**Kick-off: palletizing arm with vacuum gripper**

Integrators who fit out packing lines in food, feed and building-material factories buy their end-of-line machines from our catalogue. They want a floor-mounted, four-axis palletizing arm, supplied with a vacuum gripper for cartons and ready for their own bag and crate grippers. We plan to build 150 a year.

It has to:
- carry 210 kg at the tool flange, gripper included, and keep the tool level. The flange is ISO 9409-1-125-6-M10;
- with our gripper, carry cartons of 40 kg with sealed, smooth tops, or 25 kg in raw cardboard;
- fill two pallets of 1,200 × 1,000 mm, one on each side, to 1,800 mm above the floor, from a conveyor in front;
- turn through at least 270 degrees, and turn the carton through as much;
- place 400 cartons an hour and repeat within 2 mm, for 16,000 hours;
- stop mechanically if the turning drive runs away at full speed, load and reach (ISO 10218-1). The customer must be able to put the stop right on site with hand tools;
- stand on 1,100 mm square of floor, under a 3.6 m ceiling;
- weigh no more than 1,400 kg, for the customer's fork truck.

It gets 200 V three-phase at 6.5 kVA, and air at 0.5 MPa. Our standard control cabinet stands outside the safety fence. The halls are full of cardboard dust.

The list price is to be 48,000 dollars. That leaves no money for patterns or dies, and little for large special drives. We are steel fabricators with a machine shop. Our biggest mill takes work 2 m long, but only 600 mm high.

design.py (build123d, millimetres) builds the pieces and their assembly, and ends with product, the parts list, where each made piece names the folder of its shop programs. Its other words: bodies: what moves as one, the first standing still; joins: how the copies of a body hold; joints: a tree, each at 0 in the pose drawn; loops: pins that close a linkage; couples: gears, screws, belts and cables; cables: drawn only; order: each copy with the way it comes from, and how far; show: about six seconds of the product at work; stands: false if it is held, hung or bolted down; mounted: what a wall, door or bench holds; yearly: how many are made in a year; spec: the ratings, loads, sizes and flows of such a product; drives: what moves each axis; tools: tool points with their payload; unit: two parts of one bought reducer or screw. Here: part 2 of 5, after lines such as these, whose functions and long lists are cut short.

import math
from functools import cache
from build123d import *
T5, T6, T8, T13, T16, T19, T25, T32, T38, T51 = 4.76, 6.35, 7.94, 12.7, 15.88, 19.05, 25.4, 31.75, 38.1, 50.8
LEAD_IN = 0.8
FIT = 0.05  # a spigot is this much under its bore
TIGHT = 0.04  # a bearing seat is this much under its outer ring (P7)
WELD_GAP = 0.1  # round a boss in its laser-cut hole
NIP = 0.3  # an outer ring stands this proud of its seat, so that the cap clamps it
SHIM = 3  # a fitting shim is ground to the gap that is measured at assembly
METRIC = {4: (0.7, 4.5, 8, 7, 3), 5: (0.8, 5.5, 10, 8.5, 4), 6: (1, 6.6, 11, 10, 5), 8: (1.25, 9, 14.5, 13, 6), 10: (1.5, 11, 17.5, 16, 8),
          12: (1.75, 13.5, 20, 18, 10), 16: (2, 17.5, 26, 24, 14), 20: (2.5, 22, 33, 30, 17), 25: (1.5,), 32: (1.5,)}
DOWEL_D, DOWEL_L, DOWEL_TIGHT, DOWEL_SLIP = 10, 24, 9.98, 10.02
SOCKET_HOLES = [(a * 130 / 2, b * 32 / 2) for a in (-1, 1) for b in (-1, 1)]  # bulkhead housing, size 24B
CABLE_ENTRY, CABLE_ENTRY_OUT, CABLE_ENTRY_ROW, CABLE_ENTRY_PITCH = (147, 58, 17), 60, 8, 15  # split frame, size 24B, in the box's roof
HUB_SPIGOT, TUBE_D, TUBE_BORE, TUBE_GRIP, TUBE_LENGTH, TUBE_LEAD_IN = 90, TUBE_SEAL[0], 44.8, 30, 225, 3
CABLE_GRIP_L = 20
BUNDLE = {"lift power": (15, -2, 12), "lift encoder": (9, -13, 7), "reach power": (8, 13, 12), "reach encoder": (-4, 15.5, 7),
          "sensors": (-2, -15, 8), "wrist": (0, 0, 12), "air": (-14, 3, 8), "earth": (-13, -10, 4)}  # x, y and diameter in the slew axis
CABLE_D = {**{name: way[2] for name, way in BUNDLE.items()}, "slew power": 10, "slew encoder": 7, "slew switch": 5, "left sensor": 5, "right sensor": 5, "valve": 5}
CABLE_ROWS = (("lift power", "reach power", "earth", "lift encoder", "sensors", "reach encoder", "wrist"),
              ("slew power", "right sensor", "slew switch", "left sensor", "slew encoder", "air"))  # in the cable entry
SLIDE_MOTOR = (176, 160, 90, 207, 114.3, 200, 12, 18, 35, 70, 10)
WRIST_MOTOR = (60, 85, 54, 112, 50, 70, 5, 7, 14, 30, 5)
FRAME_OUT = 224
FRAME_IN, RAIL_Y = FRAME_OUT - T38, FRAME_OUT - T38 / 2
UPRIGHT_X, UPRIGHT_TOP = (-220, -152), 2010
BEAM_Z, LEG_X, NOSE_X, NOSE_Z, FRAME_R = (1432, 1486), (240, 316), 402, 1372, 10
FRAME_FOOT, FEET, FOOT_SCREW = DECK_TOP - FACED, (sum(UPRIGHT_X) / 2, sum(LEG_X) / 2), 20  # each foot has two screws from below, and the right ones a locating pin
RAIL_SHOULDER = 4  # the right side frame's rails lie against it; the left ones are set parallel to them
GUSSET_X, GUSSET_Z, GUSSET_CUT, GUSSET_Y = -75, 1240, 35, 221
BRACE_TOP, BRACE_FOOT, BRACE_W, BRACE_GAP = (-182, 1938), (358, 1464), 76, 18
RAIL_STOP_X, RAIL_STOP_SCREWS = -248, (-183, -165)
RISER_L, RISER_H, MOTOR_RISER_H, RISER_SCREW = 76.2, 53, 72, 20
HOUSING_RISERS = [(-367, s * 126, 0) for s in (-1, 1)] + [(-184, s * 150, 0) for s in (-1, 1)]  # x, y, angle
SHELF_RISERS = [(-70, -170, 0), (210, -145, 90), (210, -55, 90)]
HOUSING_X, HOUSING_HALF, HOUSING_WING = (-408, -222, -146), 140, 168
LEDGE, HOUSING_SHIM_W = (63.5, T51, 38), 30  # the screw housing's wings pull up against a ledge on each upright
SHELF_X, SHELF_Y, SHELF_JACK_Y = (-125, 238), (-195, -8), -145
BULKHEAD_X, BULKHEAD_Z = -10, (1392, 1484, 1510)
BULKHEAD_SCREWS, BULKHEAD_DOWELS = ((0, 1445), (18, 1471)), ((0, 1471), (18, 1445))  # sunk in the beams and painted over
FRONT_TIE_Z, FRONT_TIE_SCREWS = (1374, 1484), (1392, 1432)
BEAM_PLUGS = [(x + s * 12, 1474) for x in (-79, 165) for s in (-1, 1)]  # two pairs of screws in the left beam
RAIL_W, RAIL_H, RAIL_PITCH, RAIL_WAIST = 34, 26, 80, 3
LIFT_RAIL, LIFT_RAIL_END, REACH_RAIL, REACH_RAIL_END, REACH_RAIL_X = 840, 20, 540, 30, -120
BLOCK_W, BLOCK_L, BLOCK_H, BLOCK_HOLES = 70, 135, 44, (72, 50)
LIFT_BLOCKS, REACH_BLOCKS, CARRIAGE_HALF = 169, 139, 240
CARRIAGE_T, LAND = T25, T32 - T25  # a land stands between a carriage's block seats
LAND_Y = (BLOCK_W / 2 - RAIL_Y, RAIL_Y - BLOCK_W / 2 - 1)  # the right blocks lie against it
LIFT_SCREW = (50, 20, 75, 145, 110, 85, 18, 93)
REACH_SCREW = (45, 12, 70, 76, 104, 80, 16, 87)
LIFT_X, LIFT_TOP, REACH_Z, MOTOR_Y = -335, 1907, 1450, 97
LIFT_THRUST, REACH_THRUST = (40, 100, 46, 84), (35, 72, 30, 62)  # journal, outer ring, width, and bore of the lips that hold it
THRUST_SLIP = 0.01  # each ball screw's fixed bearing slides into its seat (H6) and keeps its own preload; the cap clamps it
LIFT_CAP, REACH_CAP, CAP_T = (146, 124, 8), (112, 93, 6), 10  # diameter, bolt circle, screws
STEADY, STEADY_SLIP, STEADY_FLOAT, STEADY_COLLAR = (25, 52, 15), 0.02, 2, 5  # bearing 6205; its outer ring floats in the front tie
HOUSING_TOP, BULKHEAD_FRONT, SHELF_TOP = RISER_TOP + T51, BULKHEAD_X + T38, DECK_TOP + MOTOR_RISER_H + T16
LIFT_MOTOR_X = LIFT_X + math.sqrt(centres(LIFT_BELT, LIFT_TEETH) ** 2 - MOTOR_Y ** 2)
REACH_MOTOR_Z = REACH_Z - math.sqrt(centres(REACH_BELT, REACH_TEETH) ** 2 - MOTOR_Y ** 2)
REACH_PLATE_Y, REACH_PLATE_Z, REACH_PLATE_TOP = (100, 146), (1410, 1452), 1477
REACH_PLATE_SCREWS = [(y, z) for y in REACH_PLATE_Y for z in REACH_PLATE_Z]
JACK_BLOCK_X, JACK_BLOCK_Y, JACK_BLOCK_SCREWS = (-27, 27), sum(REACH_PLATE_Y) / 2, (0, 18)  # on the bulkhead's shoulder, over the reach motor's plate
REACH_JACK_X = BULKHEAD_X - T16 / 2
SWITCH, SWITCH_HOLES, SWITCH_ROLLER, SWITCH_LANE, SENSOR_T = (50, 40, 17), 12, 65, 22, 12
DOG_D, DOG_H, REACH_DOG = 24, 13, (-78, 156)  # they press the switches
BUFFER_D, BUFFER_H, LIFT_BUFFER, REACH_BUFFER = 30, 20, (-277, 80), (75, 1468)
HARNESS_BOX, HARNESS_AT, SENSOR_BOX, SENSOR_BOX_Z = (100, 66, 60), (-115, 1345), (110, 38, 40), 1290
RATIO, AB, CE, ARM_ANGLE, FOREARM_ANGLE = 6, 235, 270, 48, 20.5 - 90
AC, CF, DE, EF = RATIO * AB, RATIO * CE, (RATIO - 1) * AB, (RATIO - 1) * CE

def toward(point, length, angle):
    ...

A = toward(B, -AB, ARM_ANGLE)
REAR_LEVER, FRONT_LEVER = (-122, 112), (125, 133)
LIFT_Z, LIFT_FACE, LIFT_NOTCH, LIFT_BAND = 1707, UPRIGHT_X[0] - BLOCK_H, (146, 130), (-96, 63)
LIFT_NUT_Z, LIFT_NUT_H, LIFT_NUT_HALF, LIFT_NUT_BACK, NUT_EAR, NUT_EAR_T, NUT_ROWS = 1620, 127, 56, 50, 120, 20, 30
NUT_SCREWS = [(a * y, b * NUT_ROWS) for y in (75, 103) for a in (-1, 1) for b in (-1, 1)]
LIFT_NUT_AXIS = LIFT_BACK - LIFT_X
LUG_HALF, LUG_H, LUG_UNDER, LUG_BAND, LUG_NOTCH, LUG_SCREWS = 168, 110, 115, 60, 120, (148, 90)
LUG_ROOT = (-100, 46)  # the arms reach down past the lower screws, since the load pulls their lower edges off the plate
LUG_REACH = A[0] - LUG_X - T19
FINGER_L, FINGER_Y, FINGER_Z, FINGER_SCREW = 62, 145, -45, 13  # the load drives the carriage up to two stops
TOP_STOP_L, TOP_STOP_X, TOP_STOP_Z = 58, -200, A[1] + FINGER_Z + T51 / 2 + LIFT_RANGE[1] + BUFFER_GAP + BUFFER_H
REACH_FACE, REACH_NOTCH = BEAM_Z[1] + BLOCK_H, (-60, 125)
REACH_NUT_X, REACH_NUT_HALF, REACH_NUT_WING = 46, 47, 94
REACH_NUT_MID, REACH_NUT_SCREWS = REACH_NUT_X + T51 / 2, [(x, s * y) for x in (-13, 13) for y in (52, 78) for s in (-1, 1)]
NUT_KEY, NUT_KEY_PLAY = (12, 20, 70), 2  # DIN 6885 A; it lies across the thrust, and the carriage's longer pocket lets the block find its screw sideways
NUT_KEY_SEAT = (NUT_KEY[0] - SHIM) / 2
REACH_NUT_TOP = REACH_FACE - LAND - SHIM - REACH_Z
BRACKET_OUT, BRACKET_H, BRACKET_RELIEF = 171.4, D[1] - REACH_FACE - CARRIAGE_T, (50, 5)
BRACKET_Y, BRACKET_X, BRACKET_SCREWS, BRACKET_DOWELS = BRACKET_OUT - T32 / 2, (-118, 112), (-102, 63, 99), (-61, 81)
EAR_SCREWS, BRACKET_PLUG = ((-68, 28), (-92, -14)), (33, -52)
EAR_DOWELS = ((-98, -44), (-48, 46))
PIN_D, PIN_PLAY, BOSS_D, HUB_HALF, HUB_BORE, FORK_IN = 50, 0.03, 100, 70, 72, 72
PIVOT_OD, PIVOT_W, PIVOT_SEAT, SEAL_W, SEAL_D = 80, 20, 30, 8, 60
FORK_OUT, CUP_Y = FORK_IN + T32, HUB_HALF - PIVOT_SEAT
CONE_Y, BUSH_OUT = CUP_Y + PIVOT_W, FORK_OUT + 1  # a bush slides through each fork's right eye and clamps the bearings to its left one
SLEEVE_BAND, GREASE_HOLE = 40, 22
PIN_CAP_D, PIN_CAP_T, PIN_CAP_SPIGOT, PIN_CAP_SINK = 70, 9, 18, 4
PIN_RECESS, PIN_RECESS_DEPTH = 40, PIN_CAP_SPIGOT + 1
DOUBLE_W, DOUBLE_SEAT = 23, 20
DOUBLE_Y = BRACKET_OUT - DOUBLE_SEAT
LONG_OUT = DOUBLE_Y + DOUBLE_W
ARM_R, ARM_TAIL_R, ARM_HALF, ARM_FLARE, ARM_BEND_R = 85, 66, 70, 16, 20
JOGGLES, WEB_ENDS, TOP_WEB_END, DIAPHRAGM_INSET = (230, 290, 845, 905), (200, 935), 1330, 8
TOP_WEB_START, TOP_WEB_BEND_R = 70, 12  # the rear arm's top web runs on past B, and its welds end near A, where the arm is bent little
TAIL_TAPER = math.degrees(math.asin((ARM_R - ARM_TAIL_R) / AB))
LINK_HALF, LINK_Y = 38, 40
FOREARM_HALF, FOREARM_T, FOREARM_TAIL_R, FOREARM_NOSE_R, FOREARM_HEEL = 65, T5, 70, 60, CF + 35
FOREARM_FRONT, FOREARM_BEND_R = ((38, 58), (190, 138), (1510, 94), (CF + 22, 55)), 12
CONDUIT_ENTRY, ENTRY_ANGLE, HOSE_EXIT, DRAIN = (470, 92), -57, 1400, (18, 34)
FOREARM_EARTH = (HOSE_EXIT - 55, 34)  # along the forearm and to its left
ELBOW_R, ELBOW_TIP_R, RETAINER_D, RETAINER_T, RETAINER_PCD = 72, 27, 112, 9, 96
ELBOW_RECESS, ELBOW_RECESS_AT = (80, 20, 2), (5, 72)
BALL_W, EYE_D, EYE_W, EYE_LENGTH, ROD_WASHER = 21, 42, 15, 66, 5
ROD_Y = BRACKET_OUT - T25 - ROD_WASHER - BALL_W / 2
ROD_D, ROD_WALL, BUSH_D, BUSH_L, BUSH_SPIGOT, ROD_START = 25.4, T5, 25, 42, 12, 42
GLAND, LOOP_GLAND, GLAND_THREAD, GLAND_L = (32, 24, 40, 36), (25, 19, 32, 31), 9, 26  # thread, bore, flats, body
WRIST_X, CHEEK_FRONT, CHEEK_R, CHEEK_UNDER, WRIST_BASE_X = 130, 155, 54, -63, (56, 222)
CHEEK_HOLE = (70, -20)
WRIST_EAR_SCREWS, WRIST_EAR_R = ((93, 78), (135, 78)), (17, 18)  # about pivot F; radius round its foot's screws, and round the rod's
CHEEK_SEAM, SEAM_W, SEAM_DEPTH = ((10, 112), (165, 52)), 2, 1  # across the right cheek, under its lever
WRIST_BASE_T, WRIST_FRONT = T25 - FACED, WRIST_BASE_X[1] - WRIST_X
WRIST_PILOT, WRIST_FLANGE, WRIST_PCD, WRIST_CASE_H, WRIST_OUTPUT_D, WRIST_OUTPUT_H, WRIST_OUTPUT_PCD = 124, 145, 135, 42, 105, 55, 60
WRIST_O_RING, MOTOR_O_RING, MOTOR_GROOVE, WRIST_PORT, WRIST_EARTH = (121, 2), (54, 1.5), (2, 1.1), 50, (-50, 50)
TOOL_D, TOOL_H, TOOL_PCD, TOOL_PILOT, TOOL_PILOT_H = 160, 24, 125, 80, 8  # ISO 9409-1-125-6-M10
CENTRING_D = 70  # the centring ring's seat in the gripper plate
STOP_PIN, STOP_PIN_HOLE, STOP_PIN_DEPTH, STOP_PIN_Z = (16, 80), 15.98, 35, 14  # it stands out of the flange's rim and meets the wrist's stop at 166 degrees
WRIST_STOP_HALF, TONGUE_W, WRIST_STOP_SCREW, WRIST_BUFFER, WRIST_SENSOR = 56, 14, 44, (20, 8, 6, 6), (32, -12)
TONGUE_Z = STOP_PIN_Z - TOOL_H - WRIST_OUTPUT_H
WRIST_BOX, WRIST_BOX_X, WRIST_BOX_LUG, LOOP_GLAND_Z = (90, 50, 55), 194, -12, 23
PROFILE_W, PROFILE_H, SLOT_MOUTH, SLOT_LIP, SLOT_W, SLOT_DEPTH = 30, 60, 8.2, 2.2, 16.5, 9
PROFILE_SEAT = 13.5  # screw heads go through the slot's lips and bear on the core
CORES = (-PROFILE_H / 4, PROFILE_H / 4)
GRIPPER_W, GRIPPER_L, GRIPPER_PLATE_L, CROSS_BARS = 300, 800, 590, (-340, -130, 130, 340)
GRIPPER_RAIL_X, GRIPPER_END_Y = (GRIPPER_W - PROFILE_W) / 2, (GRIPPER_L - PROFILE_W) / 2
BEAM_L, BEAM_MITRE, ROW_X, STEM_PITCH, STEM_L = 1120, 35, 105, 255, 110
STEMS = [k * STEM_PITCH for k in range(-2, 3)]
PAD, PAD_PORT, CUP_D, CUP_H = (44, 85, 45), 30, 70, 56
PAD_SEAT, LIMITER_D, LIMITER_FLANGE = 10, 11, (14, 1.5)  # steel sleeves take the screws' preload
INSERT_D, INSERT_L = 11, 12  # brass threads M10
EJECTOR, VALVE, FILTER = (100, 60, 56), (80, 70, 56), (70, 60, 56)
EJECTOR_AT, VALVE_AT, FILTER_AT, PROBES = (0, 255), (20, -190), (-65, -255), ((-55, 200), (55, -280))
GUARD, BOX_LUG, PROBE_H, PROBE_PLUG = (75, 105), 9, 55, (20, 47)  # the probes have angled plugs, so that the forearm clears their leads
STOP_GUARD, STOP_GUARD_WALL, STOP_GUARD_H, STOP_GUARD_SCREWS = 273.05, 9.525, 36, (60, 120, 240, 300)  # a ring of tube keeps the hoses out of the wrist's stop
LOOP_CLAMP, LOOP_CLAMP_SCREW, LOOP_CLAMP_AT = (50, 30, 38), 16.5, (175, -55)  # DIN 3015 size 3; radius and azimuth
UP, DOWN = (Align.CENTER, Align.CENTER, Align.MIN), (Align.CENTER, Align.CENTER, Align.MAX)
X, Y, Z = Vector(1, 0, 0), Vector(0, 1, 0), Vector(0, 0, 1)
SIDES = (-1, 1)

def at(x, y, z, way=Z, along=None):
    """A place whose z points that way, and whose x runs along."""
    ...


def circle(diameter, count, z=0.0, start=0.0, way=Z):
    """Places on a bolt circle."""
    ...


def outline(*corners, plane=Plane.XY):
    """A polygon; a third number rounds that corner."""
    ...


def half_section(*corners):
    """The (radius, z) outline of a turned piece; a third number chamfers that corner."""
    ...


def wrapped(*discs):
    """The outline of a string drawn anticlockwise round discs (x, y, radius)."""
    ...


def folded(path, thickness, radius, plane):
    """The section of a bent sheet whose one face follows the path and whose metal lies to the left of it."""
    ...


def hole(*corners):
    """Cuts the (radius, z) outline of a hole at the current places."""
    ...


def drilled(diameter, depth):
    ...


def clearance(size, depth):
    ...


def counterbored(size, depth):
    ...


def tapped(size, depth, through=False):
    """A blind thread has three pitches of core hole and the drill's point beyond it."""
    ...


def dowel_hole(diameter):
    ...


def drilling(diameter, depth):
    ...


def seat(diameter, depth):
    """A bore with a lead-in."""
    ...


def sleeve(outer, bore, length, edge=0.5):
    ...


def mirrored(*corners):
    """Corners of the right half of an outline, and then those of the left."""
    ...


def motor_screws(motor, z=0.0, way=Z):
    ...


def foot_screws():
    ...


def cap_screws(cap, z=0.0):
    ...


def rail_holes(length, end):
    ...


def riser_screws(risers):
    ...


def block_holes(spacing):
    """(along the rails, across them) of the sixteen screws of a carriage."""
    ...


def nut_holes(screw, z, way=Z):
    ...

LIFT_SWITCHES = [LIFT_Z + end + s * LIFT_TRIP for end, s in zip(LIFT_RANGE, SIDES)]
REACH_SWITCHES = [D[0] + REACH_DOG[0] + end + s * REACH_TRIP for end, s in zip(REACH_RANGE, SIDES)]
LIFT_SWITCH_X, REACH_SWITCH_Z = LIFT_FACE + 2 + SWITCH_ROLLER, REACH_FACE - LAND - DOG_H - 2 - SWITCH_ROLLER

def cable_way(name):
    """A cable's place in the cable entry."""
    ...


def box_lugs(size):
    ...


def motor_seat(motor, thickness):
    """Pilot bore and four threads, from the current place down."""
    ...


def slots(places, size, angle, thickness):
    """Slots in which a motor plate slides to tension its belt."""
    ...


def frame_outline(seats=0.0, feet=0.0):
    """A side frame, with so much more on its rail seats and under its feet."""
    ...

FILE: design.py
def make_frame(hand):
    """x and y are the robot's x and z, and z its -y. The right one (hand -1) has the rails' shoulders and the sensors, the left one the switches."""
    mid, (outer, inner) = T38 / 2, (T38, 0)[::-hand]
    with BuildPart() as frame:
        extrude(frame_outline(), T38)
        if hand < 0:
            extrude(frame_outline(RAIL_SHOULDER), mid - RAIL_W / 2)
            with Locations(*[at(LEG_X[1], SENSOR_BOX_Z + z, mid, X) for z in box_lugs(SENSOR_BOX)]):
                tapped(5, 12)
            with Locations(*[at(x, FRAME_FOOT, mid, -Y) for x in FEET]):
                dowel_hole(DOWEL_SLIP)
        else:
            with Locations(*[at(*p, outer, -Z) for p in BEAM_PLUGS]):
                tapped(6, 10)
        with Locations(*[at(UPRIGHT_X[0], UPRIGHT_TOP - z, mid, -X) for z in rail_holes(LIFT_RAIL, LIFT_RAIL_END)],
                       *[at(REACH_RAIL_X + x, BEAM_Z[1], mid, Y) for x in rail_holes(REACH_RAIL, REACH_RAIL_END)],
                       *[at(x, UPRIGHT_TOP, mid, Y) for x in RAIL_STOP_SCREWS]):
            tapped(8, 18)
        with Locations(*[at(NOSE_X, z, mid, X) for z in FRONT_TIE_SCREWS]):
            tapped(12, 24)
        with Locations(*[at(x, FRAME_FOOT, mid, -Y) for x in foot_screws()]):
            tapped(12, 27)
        with Locations(*[at(*p, inner, Z * hand) for p in BULKHEAD_DOWELS]):
            dowel_hole(DOWEL_SLIP)
        with Locations(*[at(*p, outer, -Z * hand) for p in BULKHEAD_SCREWS]):
            counterbored(10, T38)
        with Locations((*BRACE_TOP, T38), (*BRACE_FOOT, T38)):
            tapped(16, T38, through=True)
        with Locations(*[(LIFT_SWITCH_X, z + s * SWITCH_HOLES, T38) for z in LIFT_SWITCHES for s in SIDES]):
            tapped(5, T38, through=True)
        with Locations(*[at(x + s * SWITCH_HOLES, REACH_SWITCH_Z, inner, Z * hand) for x in REACH_SWITCHES[hand < 0:] for s in SIDES]):
            tapped(5, 12)
    return frame.part


@cache
def make_side_frame():
    return make_frame(-1)


@cache
def make_left_side_frame():
    return make_frame(1)


@cache
def make_gusset():
    rear, top = UPRIGHT_X[1], BEAM_Z[0]
    with BuildPart() as gusset:
        extrude(outline((rear, GUSSET_Z), (GUSSET_X - GUSSET_CUT, GUSSET_Z), (GUSSET_X, GUSSET_Z + GUSSET_CUT), (GUSSET_X, top), (rear, top, FRAME_R + 1)), T13)
        with Locations(*[(HARNESS_AT[0], HARNESS_AT[1] + z, T13) for z in box_lugs(HARNESS_BOX)]):
            tapped(5, T13, through=True)
    return gusset.part


def make_upstand(height):
    with BuildPart() as riser:
        Box(RISER_L, T25, height, align=UP)
        with Locations(*[(s * RISER_SCREW, 0, height) for s in SIDES]):
            tapped(12, 26)
    return riser.part


@cache
def make_riser():
    return make_upstand(RISER_H)


@cache
def make_motor_riser():
    return make_upstand(MOTOR_RISER_H)


@cache
def make_top_stop():
    """z runs from the upright's inner face toward the middle; its buffer hangs under it, at -y."""
    with BuildPart() as stop:
        Box(T38, T51, TOP_STOP_L, align=(Align.CENTER, Align.MIN, Align.MIN))
        with Locations(at(0, 0, FRAME_IN - FINGER_Y, -Y)):
            tapped(8, 16)
    return stop.part


@cache
def make_housing_ledge():
    """Upside down, with its +y side on the upright. Its underside is faced once it is welded on."""
    with BuildPart() as ledge:
        Box(*LEDGE, align=UP)
        with Locations(*[(s * RISER_SCREW, HOUSING_RISERS[-1][1] - FRAME_IN + LEDGE[1] / 2, LEDGE[2]) for s in SIDES]):
            clearance(12, LEDGE[2])
    return ledge.part


@cache
def make_housing_shim():
    """Ground to the gap between the screw housing and its ledge."""
    with BuildPart() as shim:
        with BuildSketch():
            RectangleRounded(LEDGE[0], HOUSING_SHIM_W, 3)
        extrude(amount=SHIM)
        with Locations(*[(s * RISER_SCREW, 0, SHIM) for s in SIDES]):
            clearance(12, SHIM)
    return shim.part


def thrust_seat(thrust, cap, thickness):
    """For a ball screw's bearing under its cap, from the current place down."""
    _, outer, width, lip = thrust
    seat(outer + THRUST_SLIP, width - NIP)
    drilled(lip, thickness)
    with Locations(*cap_screws(cap)):
        tapped(8, 18)


@cache
def make_bulkhead():
    """x and y are the robot's y and z, about the reach screw."""
    under, shoulder, top = (z - REACH_Z for z in BULKHEAD_Z)
    with BuildPart() as bulkhead:
        extrude(outline(*mirrored((FRAME_IN, under), (FRAME_IN, shoulder), (100, shoulder, 20), (65, top, 20))), -T38)
        thrust_seat(REACH_THRUST, REACH_CAP, T38)
        with Locations((REACH_BUFFER[0], REACH_BUFFER[1] - REACH_Z)):
            tapped(8, 18)
        with Locations(*[(y, z - REACH_Z) for y, z in REACH_PLATE_SCREWS]):
            tapped(12, T38, through=True)
        with Locations(*[at(JACK_BLOCK_Y, shoulder, x - BULKHEAD_FRONT, Y) for x in JACK_BLOCK_SCREWS]):
            tapped(8, 16)
        for s in SIDES:
            with Locations(*[at(s * FRAME_IN, z - REACH_Z, x - BULKHEAD_FRONT, X * s) for x, z in BULKHEAD_SCREWS]):
                tapped(10, 21)
            with Locations(*[at(s * FRAME_IN, z - REACH_Z, x - BULKHEAD_FRONT, X * s) for x, z in BULKHEAD_DOWELS]):
                dowel_hole(DOWEL_TIGHT)
    return bulkhead.part


@cache
def make_screw_housing():
    rear, step, front = (x - LIFT_X for x in HOUSING_X)
    right = [(rear, -HOUSING_HALF, 6), (step, -HOUSING_HALF, 10), (step, -HOUSING_WING, 6), (front, -HOUSING_WING, 6)]
    with BuildPart() as housing:
        extrude(outline(*right, *[(x, -y, r) for x, y, r in right[::-1]]), -T51)
        thrust_seat(LIFT_THRUST, LIFT_CAP, T51)
        with Locations(*[(x - LIFT_X, y) for x, y in riser_screws(HOUSING_RISERS)]):
            clearance(12, T51)
        with Locations(*[(LIFT_BUFFER[0] - LIFT_X, s * LIFT_BUFFER[1]) for s in SIDES]):
            tapped(8, 18)
    return housing.part


def make_cap(thrust, sizes):
    with BuildPart() as cap:
        sleeve(sizes[0], thrust[3], CAP_T, LEAD_IN)
        with Locations(*cap_screws(sizes, CAP_T)):
            clearance(8, CAP_T)
    return cap.part


@cache
def make_bearing_cap():
    return make_cap(REACH_THRUST, REACH_CAP)


@cache
def make_lift_bearing_cap():
    return make_cap(LIFT_THRUST, LIFT_CAP)


@cache
def make_lift_motor_plate():
    (rear, front), (outer, inner) = [x - LIFT_MOTOR_X for x in SHELF_X], [y + MOTOR_Y for y in SHELF_Y]
    with BuildPart() as plate:
        extrude(outline((rear, outer, 6), (front, outer, 6), (front, inner, 6), (-85, inner, 6), (-115, -30, 20), (rear, -30, 6)), -T16)
        motor_seat(SLIDE_MOTOR, T16)
        slots([(x - LIFT_MOTOR_X, y + MOTOR_Y) for x, y in riser_screws(SHELF_RISERS)], 12, 0, T16)
        with Locations(at(rear, SHELF_JACK_Y + MOTOR_Y, -T16 / 2, -X)):
            tapped(6, 22)  # this jack screw's head bears on the screw housing
    return plate.part


@cache
def make_reach_motor_plate():
    half, top = SLIDE_MOTOR[0] / 2 - 1, REACH_PLATE_TOP - REACH_MOTOR_Z
    with BuildPart() as plate:
        extrude(outline((-half, -half, 6), (half, -half, 6), (half, top, 6), (-20, top, 6), (-half, half, 6)), -T16)
        motor_seat(SLIDE_MOTOR, T16)
        slots([(y - MOTOR_Y, z - REACH_MOTOR_Z) for y, z in REACH_PLATE_SCREWS], 12, 90, T16)
    return plate.part


@cache
def make_jack_block():
    """Its jack screw pushes the reach motor's plate down, away from the ball screw, and so tensions the belt."""
    with BuildPart() as block:
        extrude(outline(*[(x, y) for x, way in zip(JACK_BLOCK_X, SIDES) for y in (-way * T32 / 2, way * T32 / 2)]), T13, dir=Z)
        with Locations(*[(x, 0, T13) for x in JACK_BLOCK_SCREWS]):
            clearance(8, T13)
        with Locations((REACH_JACK_X, 0, T13)):
            tapped(6, T13, through=True)
    return block.part


@cache
def make_front_tie():
    """x and y are the robot's -y and z, about the reach screw; z = 0 is its inner face."""
    under, top = (z - REACH_Z for z in FRONT_TIE_Z)
    with BuildPart() as tie:
        extrude(outline(*mirrored((FRAME_OUT, under, 4), (FRAME_OUT, top, 4))), -T19)
        seat(STEADY[1] + STEADY_SLIP, T19)
        with Locations(*[(s * RAIL_Y, z - REACH_Z) for s in SIDES for z in FRONT_TIE_SCREWS]):
            clearance(12, T19)
        with Locations((-REACH_BUFFER[0], REACH_BUFFER[1] - REACH_Z)):
            tapped(8, T19, through=True)
    return tie.part


@cache
def make_brace():
    length = math.dist(BRACE_TOP, BRACE_FOOT)
    with BuildPart() as brace:
        extrude(wrapped((0, 0, BRACE_W / 2), (length, 0, BRACE_W / 2)), T13)
        with Locations((0, 0, T13), (length, 0, T13)):
            clearance(16, T13)
    return brace.part


def make_spacer(outer, length):
    with BuildPart() as spacer:
        sleeve(outer, 16.5, length)
    return spacer.part


@cache
def make_brace_spacer():
    return make_spacer(44, BRACE_GAP)


@cache
def make_rail_stop():
    """Keeps the guide blocks on their rail; the buffers take the load."""
    rear, front, half = RAIL_STOP_X, UPRIGHT_X[1], T38 / 2
    with BuildPart() as stop:
        extrude(outline((rear, -half, 3), (front, -half, 3), (front, half, 3), (rear, half, 3)), T6)
        with Locations(*[(x, 0, T6) for x in RAIL_STOP_SCREWS]):
            clearance(8, T6)
    return stop.part


# Carriages

@cache
def make_lift_carriage():
    """x and y are the robot's -y and z; z runs from the guide blocks to the rear."""
    half, (under, top), (lower, upper) = (LIFT_BLOCKS + BLOCK_L) / 2, LIFT_BAND, LIFT_NOTCH
    with BuildPart() as carriage:
        extrude(outline(*mirrored((lower, under, 12), (lower, -half, 3), (CARRIAGE_HALF, -half, 3), (CARRIAGE_HALF, half, 3), (upper, half, 3), (upper, top, 12)),
                        plane=Plane.XY.offset(CARRIAGE_T)), -T32)
        with Locations(*[(s * CARRIAGE_HALF / 2 - y, 0) for y, s in zip(LAND_Y, SIDES[::-1])]):
            Box(CARRIAGE_HALF, 2 * half, LAND, align=DOWN, mode=Mode.SUBTRACT)  # block seats
        with Locations(*[(across, along, CARRIAGE_T) for along, across in block_holes(LIFT_BLOCKS)]):
            counterbored(8, CARRIAGE_T)
        with Locations((0, A[1] - LIFT_Z, CARRIAGE_T)):
            with GridLocations(2 * LUG_SCREWS[0], 2 * LUG_SCREWS[1], 2, 2):
                clearance(16, T32)
            with GridLocations(2 * LUG_SCREWS[0], 0, 2, 1):
                drilled(DOWEL_SLIP, T32)
        with Locations(*[(y, LIFT_NUT_Z + LIFT_NUT_H / 2 + z - LIFT_Z, CARRIAGE_T) for y, z in NUT_SCREWS]):
            tapped(12, T32, through=True)
        with Locations(at(-CARRIAGE_HALF, 0, CARRIAGE_T / 2, -X)):
            tapped(6, 12)
    return carriage.part


@cache
def make_lift_nut_block():
    """The lift screw runs along z; the foot faces +y."""
    foot, ear = LIFT_NUT_AXIS, LIFT_NUT_AXIS - NUT_EAR_T
    with BuildPart() as block:
        extrude(outline(*mirrored((LIFT_NUT_HALF, -LIFT_NUT_BACK), (LIFT_NUT_HALF, ear), (NUT_EAR, ear), (NUT_EAR, foot))), LIFT_NUT_H)
        with Locations(at(0, 0, 0, -Z)):
            seat(LIFT_SCREW[2], LIFT_NUT_H / 2)
        with Locations((0, 0, LIFT_NUT_H)):
            drilled(LIFT_SCREW[2] + 2, LIFT_NUT_H / 2)
        with Locations(*nut_holes(LIFT_SCREW, 0, -Z)):
            tapped(8, 20)
        with Locations(*[at(x, ear, LIFT_NUT_H / 2 + z, -Y) for x, z in NUT_SCREWS]):
            clearance(12, NUT_EAR_T)
    return block.part


@cache
def make_lug_plate():
    with BuildPart() as plate:
        extrude(outline(*mirrored((LUG_HALF, -LUG_UNDER, 3), (LUG_HALF, LUG_H, 3), (LUG_NOTCH, LUG_H, 3), (LUG_NOTCH, LUG_BAND, 12))), T19)
        with Locations((0, 0, T19)):
            with GridLocations(2 * LUG_SCREWS[0], 2 * LUG_SCREWS[1], 2, 2):
                tapped(16, T19, through=True)
            with Locations((0, FINGER_Z)), GridLocations(2 * FINGER_Y, 2 * FINGER_SCREW, 2, 2):
                tapped(12, T19, through=True)
        with Locations(*[at(s * LUG_SCREWS[0], 0, 0, -Z) for s in SIDES]):
            dowel_hole(DOWEL_TIGHT)
    return plate.part


@cache
def make_stop_finger():
    with BuildPart() as finger:
        Box(T38, T51, FINGER_L, align=UP)
        with Locations(*[(0, s * FINGER_SCREW, FINGER_L) for s in SIDES]):
            clearance(12, FINGER_L)
    return finger.part


@cache
def make_lug_arm():
    """Welded all round to the plate and the hub, with 8 mm fillets."""
    with BuildPart() as arm:
        extrude(outline((-LUG_REACH, LUG_ROOT[0]), (0, -LINK_HALF), (0, LINK_HALF), (-LUG_REACH, LUG_ROOT[1])), T13 / 2, both=True)
        Cylinder(BOSS_D / 2 + WELD_GAP, T13, mode=Mode.SUBTRACT)
    return arm.part


def nut_key_seat(play=0):
    """The pocket for the reach nut block's key, which lies along y."""
    with BuildSketch() as sketch:
        SlotOverall(NUT_KEY[2] + play, NUT_KEY[1], rotation=90)
    return sketch.sketch


CARRIAGE_KEY_AT, BLOCK_KEY_AT = at(REACH_NUT_MID, 0, -LAND, -Z), at(REACH_NUT_TOP, 0, -T51 / 2, X, Z)

@cache
def make_reach_carriage():
    half, (floor, notch) = (REACH_BLOCKS + BLOCK_L) / 2, REACH_NOTCH
    right = [(floor, -notch, 12), (-half, -notch, 3), (-half, -CARRIAGE_HALF, 3), (half, -CARRIAGE_HALF, 3)]
    with BuildPart() as carriage:
        extrude(outline(*right, *[(x, -y, r) for x, y, r in right[::-1]], plane=Plane.XY.offset(CARRIAGE_T)), -T32)
        with Locations(*[(0, y + s * CARRIAGE_HALF / 2) for y, s in zip(LAND_Y, SIDES)]):
            Box(2 * half, CARRIAGE_HALF, LAND, align=DOWN, mode=Mode.SUBTRACT)  # block seats
        with Locations(*[(x, y, CARRIAGE_T) for x, y in block_holes(REACH_BLOCKS)]):
            counterbored(8, CARRIAGE_T)
        with Locations(*[(REACH_NUT_MID + x, y, CARRIAGE_T) for x, y in REACH_NUT_SCREWS], *[at(x, s * BRACKET_Y, -LAND, -Z) for x in BRACKET_SCREWS for s in SIDES]):
            counterbored(12, T32)
        extrude(CARRIAGE_KEY_AT * nut_key_seat(NUT_KEY_PLAY), -NUT_KEY_SEAT - FIT, mode=Mode.SUBTRACT)
        with Locations(*[(x, s * BRACKET_Y, CARRIAGE_T) for x in BRACKET_DOWELS for s in SIDES]):
            drilled(DOWEL_TIGHT, T32)
        with Locations(at(*REACH_DOG, -LAND, -Z)):
            tapped(6, 12)
    return carriage.part


def nut_block_outline(top=REACH_NUT_TOP):
    """x and y are the robot's z and y, about the reach screw."""
    right = [(-54, -REACH_NUT_HALF, 12), (0, -REACH_NUT_HALF, 12), (0, -REACH_NUT_WING, 6), (top, -REACH_NUT_WING)]
    return outline(*right, *[(x, -y, *r) for x, y, *r in right[::-1]])


@cache
def make_reach_nut_block():
    """The nut's flange lies on z = 0."""
    with BuildPart() as block:
        extrude(nut_block_outline(), -T51)
        seat(REACH_SCREW[2], T51)
        with Locations(*nut_holes(REACH_SCREW, 0)):
            tapped(8, 15)
        with Locations(BLOCK_KEY_AT), Locations(*REACH_NUT_SCREWS):
            tapped(12, 22)
        extrude(BLOCK_KEY_AT * nut_key_seat(), -NUT_KEY_SEAT, mode=Mode.SUBTRACT)
    return block.part


@cache
def make_nut_shim():
    """Ground so that the reach nut runs level with its screw's bearings."""
    with BuildPart() as shim:
        with BuildSketch():
            RectangleRounded(T51, 2 * REACH_NUT_WING, 3)
            SlotOverall(NUT_KEY[2] + NUT_KEY_PLAY + 1, NUT_KEY[1] + 1, rotation=90, mode=Mode.SUBTRACT)
        extrude(amount=-SHIM)
        with Locations(*REACH_NUT_SCREWS):
            clearance(12, SHIM)
    return shim.part


def make_bracket(hand):
    """About pivot D; z = 0 is its outer face. The left one is the right one's mirror image, with dowel holes for the rod's ear."""
    (rear, front), (span, rise) = BRACKET_X, BRACKET_RELIEF
    relief = mirrored((-span, -BRACKET_H), (2 * rise - span, rise - BRACKET_H, 10))
    with BuildPart() as bracket:
        extrude(outline((rear, -BRACKET_H), *relief, (front, -BRACKET_H), (front, -BRACKET_H + 25), (48, 62, 50), (-66, 62, 40), (rear, 0, 40)), -T32)
        seat(PIVOT_OD - TIGHT, DOUBLE_SEAT)
        drilled(HUB_BORE, T32)
        with Locations(*EAR_SCREWS):
            tapped(12, T32, through=True)
        with Locations(*[at(x, -BRACKET_H, -T32 / 2, -Y) for x in BRACKET_SCREWS]):
            tapped(12, 26)
        with Locations(*[at(x, -BRACKET_H, -T32 / 2, -Y) for x in BRACKET_DOWELS]):
            dowel_hole(DOWEL_SLIP)
        if hand > 0:
            with Locations(BRACKET_PLUG):
                tapped(6, 10)
            with Locations(*EAR_DOWELS):
                dowel_hole(DOWEL_TIGHT)
            mirror(about=Plane.YZ, mode=Mode.REPLACE)
    return bracket.part


@cache
def make_right_bracket():
    return make_bracket(-1)


@cache
def make_left_bracket():
    return make_bracket(1)


@cache
def make_rod_ear():
    with BuildPart() as ear:
        extrude(wrapped(*[(*p, 14) for p in EAR_DOWELS], (*REAR_LEVER, 30)), T13)
        with Locations(*[(*p, T13) for p in EAR_SCREWS]):
            clearance(12, T13)
        with Locations(*[(*p, T13) for p in EAR_DOWELS]):
            drilled(DOWEL_SLIP, T13)
        with Locations((*REAR_LEVER, T13)):
            drilled(16.5, T13)
    return ear.part


@cache
def make_switch_dog():
    with BuildPart() as dog:
        revolve(half_section((METRIC[6][1] / 2, 0), (DOG_D / 2, 0), (DOG_D / 2, DOG_H, 5), (METRIC[6][1] / 2, DOG_H)), Axis.Z)
        with Locations((0, 0, DOG_H)):
            counterbored(6, DOG_H)
    return dog.part


# Pivots

@cache
def make_hub():
    with BuildPart() as hub:
        Cylinder(BOSS_D / 2, 2 * HUB_HALF)
        chamfer(hub.edges().filter_by(GeomType.CIRCLE), LEAD_IN)
        Cylinder(HUB_BORE / 2, 2 * HUB_HALF, mode=Mode.SUBTRACT)
        with Locations(*[at(0, 0, s * HUB_HALF, Z * s) for s in SIDES]):
            seat(PIVOT_OD - TIGHT, PIVOT_SEAT)
        with Locations(at(BOSS_D / 2, 0, 0, X)):
            tapped(6, (BOSS_D - HUB_BORE) / 2 + 1, through=True)  # for the grease nipple
    return hub.part


def make_boss(bore):
    with BuildPart() as boss:
        sleeve(BOSS_D, bore, T32, LEAD_IN)
    return boss.part


@cache
def make_fork_boss():
    return make_boss(PIN_D)


@cache
def make_bush_boss():
    return make_boss(SEAL_D)


def make_pin(right, left):
    """Ends half a millimetre inside the faces that its caps bear on."""
    ends = (0.5 - right, left - 0.5)
    with BuildPart() as pin:
        revolve(half_section((0, ends[0]), *[((PIN_D - PIN_PLAY) / 2, z, 1) for z in ends], (0, ends[1])), Axis.Z)
        with Locations(*[at(0, 0, z, Z * s) for z, s in zip(ends, SIDES)]):
            seat(PIN_RECESS, PIN_RECESS_DEPTH)
            with Locations((0, 0, -PIN_RECESS_DEPTH)):
                tapped(16, 33)
    return pin.part


@cache
def make_pivot_pin():
    return make_pin(BUSH_OUT, FORK_OUT)


@cache
def make_elbow_pin():
    return make_pin(BUSH_OUT, LONG_OUT)


@cache
def make_carriage_pin():
    return make_pin(LONG_OUT, LONG_OUT)


@cache
def make_pin_cap():
    """Its screw is tightened to 150 N m, for a clamp of about 55 kN; the spigot's floor under the head is elastic to 80."""
    bore, room, spigot = METRIC[16][1] / 2, METRIC[16][2] / 2, PIN_RECESS / 2 - FIT
    with BuildPart() as cap:
        revolve(half_section((bore, -PIN_CAP_SPIGOT), (spigot, -PIN_CAP_SPIGOT, LEAD_IN), (spigot, 0), (SEAL_D / 2, 0), (SEAL_D / 2, 1), (PIN_CAP_D / 2, 1),
                             (PIN_CAP_D / 2, PIN_CAP_T, 1), (room, PIN_CAP_T), (room, -PIN_CAP_SINK), (bore, -PIN_CAP_SINK)), Axis.Z)
    return cap.part


def make_pin_sleeve(length):
    with BuildPart() as ring:
        sleeve(SEAL_D, PIN_D + 0.1, length, LEAD_IN)
    return ring.part


@cache
def make_seal_ring():
    return make_pin_sleeve(FORK_IN - CONE_Y)


@cache
def make_bearing_sleeve():
    """Ground to the length that is measured in its hub, less 0.05, which preloads the two tapered roller bearings.
    Its band keeps it in line for the pin, and lets the grease by to both sides."""
    bore, end, band, half = (PIN_D + 0.1) / 2, SEAL_D / 2, HUB_BORE / 2 - 0.5, SLEEVE_BAND / 2
    with BuildPart() as ring:
        revolve(half_section((bore, -CUP_Y, LEAD_IN), (end, -CUP_Y, LEAD_IN), (end, -half), (band, -half, LEAD_IN),
                             (band, half, LEAD_IN), (end, half), (end, CUP_Y, LEAD_IN), (bore, CUP_Y, LEAD_IN)), Axis.Z)
    return ring.part


def make_bush(end):
    with BuildPart() as bush:
        sleeve(SEAL_D - PIN_PLAY, PIN_D, end - CONE_Y, LEAD_IN)
    return bush.part


@cache
def make_pivot_bush():
    return make_bush(BUSH_OUT)


@cache
def make_carriage_bush():
    """Ground to the length that is measured between the brackets."""
    return make_bush(DOUBLE_Y)


@cache
def make_outer_sleeve():
    return make_pin_sleeve(DOUBLE_Y - FORK_OUT)


# Arms

def joggled(start, end, shift, inner):
    """The inner face of an upper arm's side, which steps out at both forks: (along the arm, off its middle)."""
    steps = zip(JOGGLES, (ARM_FLARE, 0, 0, ARM_FLARE))
    return [(start, inner + ARM_FLARE), *[(u + shift, inner + out) for u, out in steps], (end, inner + ARM_FLARE)]


def make_arm_side(discs, shift):
    with BuildPart() as side:
        extrude(folded(joggled(-2 * ARM_R, discs[-1][0] + 2 * ARM_R, shift, 0), T8, ARM_BEND_R, Plane.XZ), 2 * ARM_R, both=True)
        extrude(wrapped(*discs, *discs[-2:0:-1]), 2 * ARM_R, both=True, mode=Mode.INTERSECT)
        with Locations(*[(x, 0, ARM_FLARE + T8) for x, _, _ in discs]):
            drilled(BOSS_D + 2 * WELD_GAP, T8)
    return side.part


@cache
def make_front_arm_side():
    return make_arm_side(((0, 0, ARM_R), (DE, 0, ARM_R)), 0)


@cache
def make_rear_arm_side():
    return make_arm_side(((0, 0, ARM_TAIL_R), (AB, 0, ARM_R), (AC, 0, ARM_R)), AB)


def web_outline(start, end, shift):
    edge = joggled(start, end, shift, ARM_HALF - T8)
    radii = ((), (ARM_BEND_R,), (ARM_BEND_R + T8,), (ARM_BEND_R + T8,), (ARM_BEND_R,), ())
    return outline(*[(u, -w, *r) for (u, w), r in zip(edge, radii)], *[(u, w, *r) for (u, w), r in zip(edge[::-1], radii)])


@cache
def make_arm_web():
    with BuildPart() as web:
        extrude(web_outline(*WEB_ENDS, 0), T5)
    return web.part


@cache
def make_top_web():
    """Bent over pivot B, to follow the sides' tapered tails."""
    knee = (AB - (ARM_R - T5) * math.tan(math.radians(TAIL_TAPER / 2)), 0)
    path = [toward(knee, TOP_WEB_START - knee[0], TAIL_TAPER), knee, (TOP_WEB_END, 0)]
    with BuildPart() as web:
        extrude(folded(path, T5, TOP_WEB_BEND_R, Plane.XZ), 2 * ARM_R, both=True)
        extrude(web_outline(0, TOP_WEB_END, AB), ARM_R, both=True, mode=Mode.INTERSECT)
    return web.part


@cache
def make_diaphragm():
    with BuildPart() as plate:
        Box(2 * (ARM_R - T5), 2 * (ARM_HALF + ARM_FLARE - T8), T5)
        Cylinder(11, T5, mode=Mode.SUBTRACT)  # vent
    return plate.part


@cache
def make_link_plate():
    with BuildPart() as plate:
        Box(CE, 2 * LINK_HALF, T13, align=(Align.MIN, Align.CENTER, Align.CENTER))
        with Locations((0, 0), (CE, 0)):
            Cylinder(BOSS_D / 2 + WELD_GAP, T13, mode=Mode.SUBTRACT)
    return plate.part


def make_forearm_side(entry):
    """x runs from pivot C to pivot F, y toward the front."""
    tail, shoulder, wrist, nose = FOREARM_FRONT
    with BuildPart() as side:
        with BuildSketch():
            add(outline((0, -FOREARM_TAIL_R), (FOREARM_HEEL, -FOREARM_NOSE_R), (FOREARM_HEEL, 0), nose,
                        (*wrist, FOREARM_BEND_R + T5), (*shoulder, FOREARM_BEND_R + T5), tail))
            Circle(FOREARM_TAIL_R)
            with Locations((CF, 0)):
                Circle(FOREARM_NOSE_R - 0.5)
        extrude(amount=FOREARM_T)
        with Locations(*[(u, 0, FOREARM_T) for u in (0, CE, CF)]):
            drilled(BOSS_D + 2 * WELD_GAP, FOREARM_T)
        if entry:
            with Locations((*CONDUIT_ENTRY, FOREARM_T)):
                tapped(GLAND[0], FOREARM_T, through=True)
    return side.part


@cache
def make_forearm_right_side():
    return make_forearm_side(entry=False)


@cache
def make_forearm_left_side():
    return make_forearm_side(entry=True)


def on_front(u, left=0.0):
    """On the forearm's front face, in the forearm's own axes."""
    (u0, v0), (u1, v1) = FOREARM_FRONT[1:3]
    return at(u, v0 + (v1 - v0) * (u - u0) / (u1 - u0), -left, Vector(v0 - v1, u1 - u0, 0).normalized())


def hose_exit():
    return on_front(HOSE_EXIT)


@cache
def make_forearm_front():
    with BuildPart() as web:
        extrude(folded([(-u, -v) for u, v in FOREARM_FRONT[::-1]], T5, FOREARM_BEND_R, Plane.XY.rotated((0, 0, 180))), FOREARM_HALF - FOREARM_T, both=True)
        with Locations(hose_exit()):
            tapped(GLAND[0], T5, through=True)
        with Locations(on_front(*FOREARM_EARTH)):
            tapped(6, T5, through=True)
    return web.part


@cache
def make_forearm_back():
    with BuildPart() as web:
        Box(FOREARM_HEEL, 2 * (FOREARM_HALF - FOREARM_T), T5, align=(Align.MIN, Align.CENTER, Align.MIN))
        with Locations(*[(FOREARM_HEEL - DRAIN[0], s * DRAIN[1], T5) for s in SIDES]):
            drilled(9, T5)
        with Locations((CE, 0, T5)):
            drilled(GREASE_HOLE, T5)  # over the nipple of pivot E
    return web.part


# Levelling rods

@cache
def make_elbow_plate():
    """About pivot E, seen from the left: x is the robot's -x."""
    tips = [(-x, y) for x, y in (REAR_LEVER, FRONT_LEVER)]
    with BuildPart() as plate:
        extrude(wrapped((0, 0, ELBOW_R), *[(*p, ELBOW_TIP_R) for p in tips]), -T25)
        seat(PIVOT_OD - TIGHT, DOUBLE_SEAT)
        drilled(HUB_BORE, T25)
        with Locations(*circle(RETAINER_PCD, 8)):
            tapped(6, 14)
        with Locations(*tips):
            drilled(16.5, T25)
        with BuildSketch():
            with Locations(ELBOW_RECESS_AT):
                SlotOverall(*ELBOW_RECESS[:2])
        extrude(amount=-ELBOW_RECESS[2], mode=Mode.SUBTRACT)
    return plate.part


@cache
def make_retainer():
    with BuildPart() as ring:
        sleeve(RETAINER_D, HUB_BORE, RETAINER_T, LEAD_IN)
        with Locations(at(0, 0, 0, -Z)):
            drilled(PIVOT_OD + 0.2, DOUBLE_W - DOUBLE_SEAT - NIP)
        with Locations(*circle(RETAINER_PCD, 8, RETAINER_T)):
            clearance(6, RETAINER_T)
    return ring.part


def make_rod(length):
    """Its bushes are welded in on a jig that sets the length between the eyes."""
    with BuildPart() as rod:
        with BuildSketch():
            Circle(ROD_D / 2)
            Circle(ROD_D / 2 - ROD_WALL, mode=Mode.SUBTRACT)
        extrude(amount=length - 2 * (ROD_START + BUSH_L))
    return rod.part


@cache
def make_rear_rod():
    return make_rod(DE)


@cache
def make_front_rod():
    return make_rod(EF)


@cache
def make_rod_bush():
    spigot = ROD_D / 2 - ROD_WALL - 0.1
    with BuildPart() as bush:
        revolve(half_section((4.5, -BUSH_SPIGOT), (spigot, -BUSH_SPIGOT, 0.5), (spigot, 0), (BUSH_D / 2, 0), (BUSH_D / 2, BUSH_L, 0.5), (4.5, BUSH_L)), Axis.Z)  # the small bore vents the tube
        with Locations((0, 0, BUSH_L)):
            tapped(16, 29)
    return bush.part


@cache
def make_ear_spacer():
    return make_spacer(25, T25 + ROD_WASHER)


@cache
def make_rod_washer():
    return make_spacer(25, ROD_WASHER)


@cache
def make_wrist_spacer():
    return make_spacer(25, ROD_Y - BALL_W / 2 - FORK_OUT)


# Wrist

def make_cheek(bore, seam=False):
    with BuildPart() as cheek:
        tip = CHEEK_FRONT - FRONT_LEVER[0]
        extrude(wrapped((0, 0, CHEEK_R), (30, CHEEK_UNDER + 20, 20), (CHEEK_FRONT - 6, CHEEK_UNDER + 6, 6), (*FRONT_LEVER, tip)), T32)
        with Locations((0, 0, T32)):
            drilled(bore, T32)
            with Locations(FRONT_LEVER):
                tapped(16, T32, through=True)
            with Locations(CHEEK_HOLE):
                clearance(6, T32)  # holds it on the mill
        chamfer(cheek.edges().filter_by(GeomType.CIRCLE).filter_by(lambda e: e.is_closed and abs(e.radius - bore / 2) < 0.01), LEAD_IN)
        if seam:
            extrude(Pos(0, 0, T32) * wrapped(*[(*end, SEAM_W / 2) for end in CHEEK_SEAM]), -SEAM_DEPTH, mode=Mode.SUBTRACT)
    return cheek.part


@cache
def make_wrist_cheek():
    with BuildPart() as cheek:
        add(make_cheek(PIN_D))
        with Locations(*[(*p, T32) for p in WRIST_EAR_SCREWS]):
            tapped(16, T32, through=True)
    return cheek.part


@cache
def make_bush_cheek():
    return make_cheek(SEAL_D, seam=True)


@cache
def make_wrist_ear():
    """About pivot F; z = 0 is its outer face. Its foot stands on the left cheek, and it holds the outer end of the front rod's screw."""
    depth = T13 + ROD_Y + BALL_W / 2 - FORK_OUT
    foot = [(*p, WRIST_EAR_R[0]) for p in WRIST_EAR_SCREWS]
    with BuildPart() as ear:
        extrude(wrapped(*foot, (*FRONT_LEVER, WRIST_EAR_R[1])), T13)
        extrude(wrapped(*foot), depth)
        with Locations(*[(*p, depth) for p in WRIST_EAR_SCREWS]):
            clearance(16, depth)
        with Locations((*FRONT_LEVER, T13)):
            drilled(16.5, T13)
    return ear.part


@cache
def make_wrist_base():
    rear, front, top = WRIST_BASE_X[0] - WRIST_X, WRIST_FRONT, WRIST_BASE_T
    with BuildPart() as base:
        extrude(outline((rear, -FORK_IN), (front, -FORK_IN, 15), (front, FORK_IN, 15), (rear, FORK_IN)), top)
        with Locations(at(0, 0, 0, -Z)):
            seat(WRIST_PILOT, 8)
        with Locations(*circle(WRIST_PCD, 8, 0, 22.5, -Z)):
            tapped(6, 14)
        with Locations((0, 0, top)):
            seat(WRIST_MOTOR[4], top)
            with Locations((0, 0, -MOTOR_GROOVE[1])):
                add(make_ring(MOTOR_O_RING[0], MOTOR_O_RING[0] + 2 * MOTOR_GROOVE[0], MOTOR_GROOVE[1]), mode=Mode.SUBTRACT)
            with Locations(*motor_screws(WRIST_MOTOR)):
                tapped(5, 11)
            with Locations(*[(WRIST_BOX_X - WRIST_X - WRIST_BOX_LUG, y) for y in box_lugs(WRIST_BOX)]):
                tapped(5, 11)
            with GridLocations(0, 2 * WRIST_PORT, 1, 2):
                tapped(6, top, through=True)  # the reducer's grease nipple and plug
            with Locations(WRIST_EARTH):
                tapped(6, 10)
        with Locations(*[at(front, s * WRIST_STOP_SCREW, top / 2, X) for s in SIDES]):
            tapped(10, 19)
    return base.part


@cache
def make_wrist_stop():
    """x and y are the robot's y and z. Its tongue hangs in the way of the flange's pin, with a buffer on each side."""
    half, tongue, reach = WRIST_STOP_HALF, TONGUE_W / 2, WRIST_BUFFER[0] / 2
    with BuildPart() as stop:
        extrude(outline(*mirrored((tongue, TONGUE_Z - reach, 3), (tongue, TONGUE_Z + reach + 6, 6), (half, -22, 6), (half, WRIST_BASE_T, 3))), T19)
        with Locations(*[(s * WRIST_STOP_SCREW, WRIST_BASE_T / 2, T19) for s in SIDES]):
            clearance(10, T19)
        with Locations(*[(WRIST_SENSOR[0] + s * SWITCH_HOLES, WRIST_SENSOR[1], T19) for s in SIDES]):
            tapped(5, T19, through=True)
        with Locations(at(tongue, TONGUE_Z, T19 / 2, X)):
            tapped(6, TONGUE_W, through=True)
    return stop.part


@cache
def make_tool_flange():
    """z = 0 is the tool face."""
    with BuildPart() as flange:
        sleeve(TOOL_D, 30, TOOL_H + 4, LEAD_IN)
        with Locations((0, 0, TOOL_H + 4)):
            seat(WRIST_OUTPUT_D, 4)
        with Locations(at(0, 0, 0, -Z)):
            seat(TOOL_PILOT, TOOL_PILOT_H)
        with Locations(*circle(WRIST_OUTPUT_PCD, 8, TOOL_PILOT_H, way=-Z)):
            counterbored(8, TOOL_H)
        with Locations(at(-TOOL_D / 2, 0, STOP_PIN_Z, -X)):
            drilling(STOP_PIN_HOLE, STOP_PIN_DEPTH + 2)
        with Locations(*circle(TOOL_PCD, 6, 0, 30, -Z)):
            tapped(10, TOOL_H + 4, through=True)
        with Locations(at(TOOL_PCD / 2, 0, 0, -Z)):
            dowel_hole(DOWEL_TIGHT)
    return flange.part


# Gripper

@cache
def make_centring_ring():
    """Pressed into the gripper plate up to z = 0; above that it fits the tool flange's pilot."""
    press, pilot, bore = CENTRING_D / 2 + TIGHT, (TOOL_PILOT - PIN_PLAY) / 2, 27
    with BuildPart() as ring:
        revolve(half_section((bore, -12, 0.5), (press, -12, LEAD_IN), (press, 0), (pilot, 0), (pilot, TOOL_PILOT_H - 1, LEAD_IN), (bore, TOOL_PILOT_H - 1, 0.5)), Axis.Z)
    return ring.part


GRIPPER_UNITS = ((EJECTOR, EJECTOR_AT), (VALVE, VALVE_AT), (FILTER, FILTER_AT))
LOOP_CLAMP_ON = Rot(0, 0, LOOP_CLAMP_AT[1]) * Pos(LOOP_CLAMP_AT[0], 0)  # the loop leaves it along +y
LOOP_CLAMP_HOLES = [(s * LOOP_CLAMP_SCREW, 0) for s in SIDES]


def stop_guard_screws(z, way=Z):
    return [at(*toward((0, 0), (STOP_GUARD - STOP_GUARD_WALL) / 2, angle), z, way) for angle in STOP_GUARD_SCREWS]


@cache
def make_stop_guard():
    with BuildPart() as guard:
        Cylinder(STOP_GUARD / 2, STOP_GUARD_H, align=UP)
        Cylinder(STOP_GUARD / 2 - STOP_GUARD_WALL, STOP_GUARD_H, align=UP, mode=Mode.SUBTRACT)
        with Locations(*stop_guard_screws(0, -Z)):
            tapped(4, 14)
    return guard.part


@cache
def make_gripper_plate():
    with BuildPart() as plate:
        with BuildSketch():
            RectangleRounded(GRIPPER_W, GRIPPER_PLATE_L, 8)
        extrude(amount=-T13)
        seat(CENTRING_D, T13)
        with Locations(*circle(TOOL_PCD, 6, 0, 30)):
            clearance(10, T13)
        with Locations((TOOL_PCD / 2, 0)):
            drilled(DOWEL_SLIP, T13)
        with GridLocations(2 * GRIPPER_RAIL_X, 2 * CROSS_BARS[2], 2, 2):
            clearance(8, T13)
        with Locations(*[(x + lug, y) for size, (x, y) in GRIPPER_UNITS for lug in box_lugs(size)]):
            tapped(5, T13, through=True)
        with Locations(*PROBES):
            tapped(12, T13, through=True)
        with Locations(*stop_guard_screws(0)):
            clearance(4, T13)
        with Locations(LOOP_CLAMP_ON), Locations(*LOOP_CLAMP_HOLES):
            tapped(6, T13, through=True)
    return plate.part


def profile_section():
    """30 wide in x, 60 high in y, with six T-slots and a void between the two solid cores."""
    lip, mouth, wide = -SLOT_LIP, SLOT_MOUTH / 2, SLOT_W / 2
    slot = outline(*mirrored((mouth, 0), (mouth, lip), (wide, lip), (wide, lip - 2.6), (mouth, -SLOT_DEPTH)))
    with BuildSketch() as section:
        Polygon(*mirrored((PROFILE_W / 2 - 1, -PROFILE_H / 2), (PROFILE_W / 2, 1 - PROFILE_H / 2), (PROFILE_W / 2, PROFILE_H / 2 - 1), (PROFILE_W / 2 - 1, PROFILE_H / 2)), align=None)
        with Locations(*[Location((0, s * PROFILE_H / 2), 90 - 90 * s) for s in SIDES], *[Location((s * PROFILE_W / 2, y), -90 * s) for s in SIDES for y in CORES]):
            add(slot, mode=Mode.SUBTRACT)
        Polygon(*mirrored((4, -8), (8, -4), (12.8, -4), (12.8, 4), (8, 4), (4, 8)), align=None, mode=Mode.SUBTRACT)
    return section.sketch


def make_profile(length, upright=(), across=(), ends=False, mitre=0.0, seats=()):
    """Along z. upright: screw holes through its height; across: pairs through its cores; ends: its cores are tapped."""
    lean = PROFILE_H * math.tan(math.radians(mitre))
    with BuildPart() as bar:
        extrude(profile_section(), length / 2 + lean, both=True)
        cuts = [(s * PROFILE_H, t * (length / 2 - s * lean)) for s, t in ((-1, -1), (1, -1), (1, 1), (-1, 1))]
        extrude(outline(*cuts, plane=Plane.YZ), PROFILE_W, both=True, mode=Mode.INTERSECT)
        for z in upright:
            with Locations(at(0, PROFILE_H / 2, z, Y)):
                drilled(8.5, PROFILE_H)
        for z in across:
            with Locations(*[at(PROFILE_W / 2, y, z, X) for y in CORES]):
                drilled(8.5, PROFILE_W)
        for place in seats:
            with Locations(place):
                drilled(PROFILE_SEAT, SLOT_DEPTH)
        if ends:
            with Locations(*[at(0, y, s * length / 2, Z * s) for y in CORES for s in SIDES]):
                tapped(8, 24)
    return bar.part


STEM_HOLES = [y + core for y in STEMS for core in CORES]
BEAM_SEATS = [at(0, PROFILE_H / 2, z, Y) for z in STEM_HOLES]
RAIL_SEATS = [at(PROFILE_W / 2, y, s * GRIPPER_END_Y, X) for s in SIDES for y in CORES]


@cache
def make_gripper_rail():
    return make_profile(GRIPPER_L, CROSS_BARS, (-GRIPPER_END_Y, GRIPPER_END_Y), seats=RAIL_SEATS)


@cache
def make_gripper_end():
    return make_profile(GRIPPER_W - 2 * PROFILE_W, ends=True)


@cache
def make_cross_bar():
    return make_profile(GRIPPER_W)


@cache
def make_gripper_beam():
    return make_profile(BEAM_L, [*STEM_HOLES, *CROSS_BARS], mitre=BEAM_MITRE, seats=BEAM_SEATS)


@cache
def make_stem():
    return make_profile(STEM_L, ends=True)


@cache
def make_pad_block():
    """z = 0 is its sole. A cup screws into an insert below, and its hose into one at the side."""
    insert = ((INSERT_D / 2, 0), (INSERT_D / 2, -INSERT_L - 1), (0, -INSERT_L - 1 - 0.3 * INSERT_D))
    with BuildPart() as pad:
        with BuildSketch():
            RectangleRounded(*PAD[:2], 4)
        extrude(amount=PAD[2])
        with Locations(*[at(0, y, 0, -Z) for y in CORES]):
            drilled(LIMITER_D, PAD[2])
            drilled(METRIC[8][2], PAD_SEAT)
        with Locations(at(0, 0, 0, -Z)):
            hole(*insert)
            hole((3, 0), (3, -34), (0, -35.8))
        with Locations(at(PAD[0] / 2, 0, PAD_PORT, X)):
            hole(*insert)
            drilled(5, PAD[0] / 2)
    return pad.part


@cache
def make_corner_guard():
    with BuildPart() as guard:
        with BuildSketch():
            with Locations((8, -12)):
                RectangleRounded(*GUARD, 4)
        extrude(amount=T5)
        with Locations(*[(0, y, T5) for y in CORES]):
            clearance(8, T5)
    return guard.part


# Standard parts and bought units

def hexagon(flats, z, height, mode=Mode.ADD):
    with BuildSketch(Plane.XY.offset(z)) as sketch:
        RegularPolygon(flats / 2, 6, major_radius=False)
    extrude(sketch.sketch, height, mode=mode)


@cache
def make_screw(size, length):
    head, key = METRIC[size][3:]
    with BuildPart() as screw:  # ISO 4762
        revolve(half_section((0, -length), (size / 2, -length, 0.6), (size / 2, 0), (head / 2, 0), (head / 2, size, size / 10), (0, size)), Axis.Z)
        hexagon(key, 0.45 * size, size, Mode.SUBTRACT)
    return screw.part


@cache
def make_button_screw():
    with BuildPart() as screw:  # ISO 7380 M6x10
        revolve(half_section((0, -10), (3, -10, 0.6), (3, 0), (5.25, 0), (5.25, 0.5), (4.7, 1.4), (3.7, 2.5), (2.4, 3.3), (0, 3.3)), Axis.Z)
        hexagon(4, 1.2, 3, Mode.SUBTRACT)
    return screw.part


@cache
def make_nut(size, flats, height):
    with BuildPart() as nut:  # ISO 4032 and 4035
        hexagon(flats, 0, height)
        Cylinder(size / 2, 2 * height, mode=Mode.SUBTRACT)
    return nut.part


@cache
def make_hexagon_bolt(size, length, flats, head):
    with BuildPart() as bolt:  # ISO 4017
        revolve(half_section((0, -length), (size / 2, -length, 0.6), (size / 2, 0), (0, 0)), Axis.Z)
        hexagon(flats, 0, head)
    return bolt.part


@cache
def make_grease_nipple():
    with BuildPart() as nipple:  # DIN 71412 A M6
        revolve(half_section((0, -5.5), (3, -5.5, 0.6), (3, 0), (2.4, 0), (2.4, 6), (3.25, 7.5), (3.25, 8.5), (2, 10), (0, 10)), Axis.Z)
        hexagon(7, 0, 3)
    return nipple.part


@cache
def make_o_ring(bore, cord):
    with BuildPart() as ring:
        Torus((bore + cord) / 2, cord / 2)
    return ring.part


@cache
def make_stop_nut():
    with BuildPart() as nut:  # ISO 7040 M16
        hexagon(24, 0, 14.8)
        revolve(half_section((0, 14.8), (11.3, 14.8), (11.3, 19.6, 1.7), (0, 19.6)), Axis.Z)
        Cylinder(8, 40, mode=Mode.SUBTRACT)
    return nut.part


@cache
def make_compression_limiter():
    """z = 0 is the upper side of its flange."""
    (flange, thickness), radius, length = LIMITER_FLANGE, LIMITER_D / 2 - 0.05, PAD[2] - PAD_SEAT
    with BuildPart() as limiter:
        revolve(half_section((4.2, -thickness), (flange / 2, -thickness), (flange / 2, 0), (radius, 0), (radius, length), (4.2, length)), Axis.Z)
    return limiter.part


@cache
def make_insert():
    with BuildPart() as insert:
        Cylinder(INSERT_D / 2, INSERT_L, align=DOWN)
        drilled(10, INSERT_L)
    return insert.part


@cache
def make_cable_grip():
    """A slit rubber plug, squeezed round the cables by the hub's bore."""
    with BuildPart() as grip:
        Cylinder(TUBE_BORE / 2 + 0.3, CABLE_GRIP_L, align=UP)
        for x, y, diameter in BUNDLE.values():
            with Locations((x, y, CABLE_GRIP_L)):
                drilled(diameter, CABLE_GRIP_L)
    return grip.part

@cache
def make_cable_entry():
    """A split frame, whose slit rubber inserts grip each cable by itself; drawn as one piece."""
    with BuildPart() as entry:
        with BuildSketch():
            RectangleRounded(*CABLE_ENTRY[:2], 6)
        extrude(amount=CABLE_ENTRY[2])
        with Locations((0, 0, CABLE_ENTRY[2])):
            with Locations(*SOCKET_HOLES):
                clearance(5, CABLE_ENTRY[2])
            for name in sum(CABLE_ROWS, ()):
                with Locations(cable_way(name)):
                    drilled(CABLE_D[name], CABLE_ENTRY[2])
    return entry.part
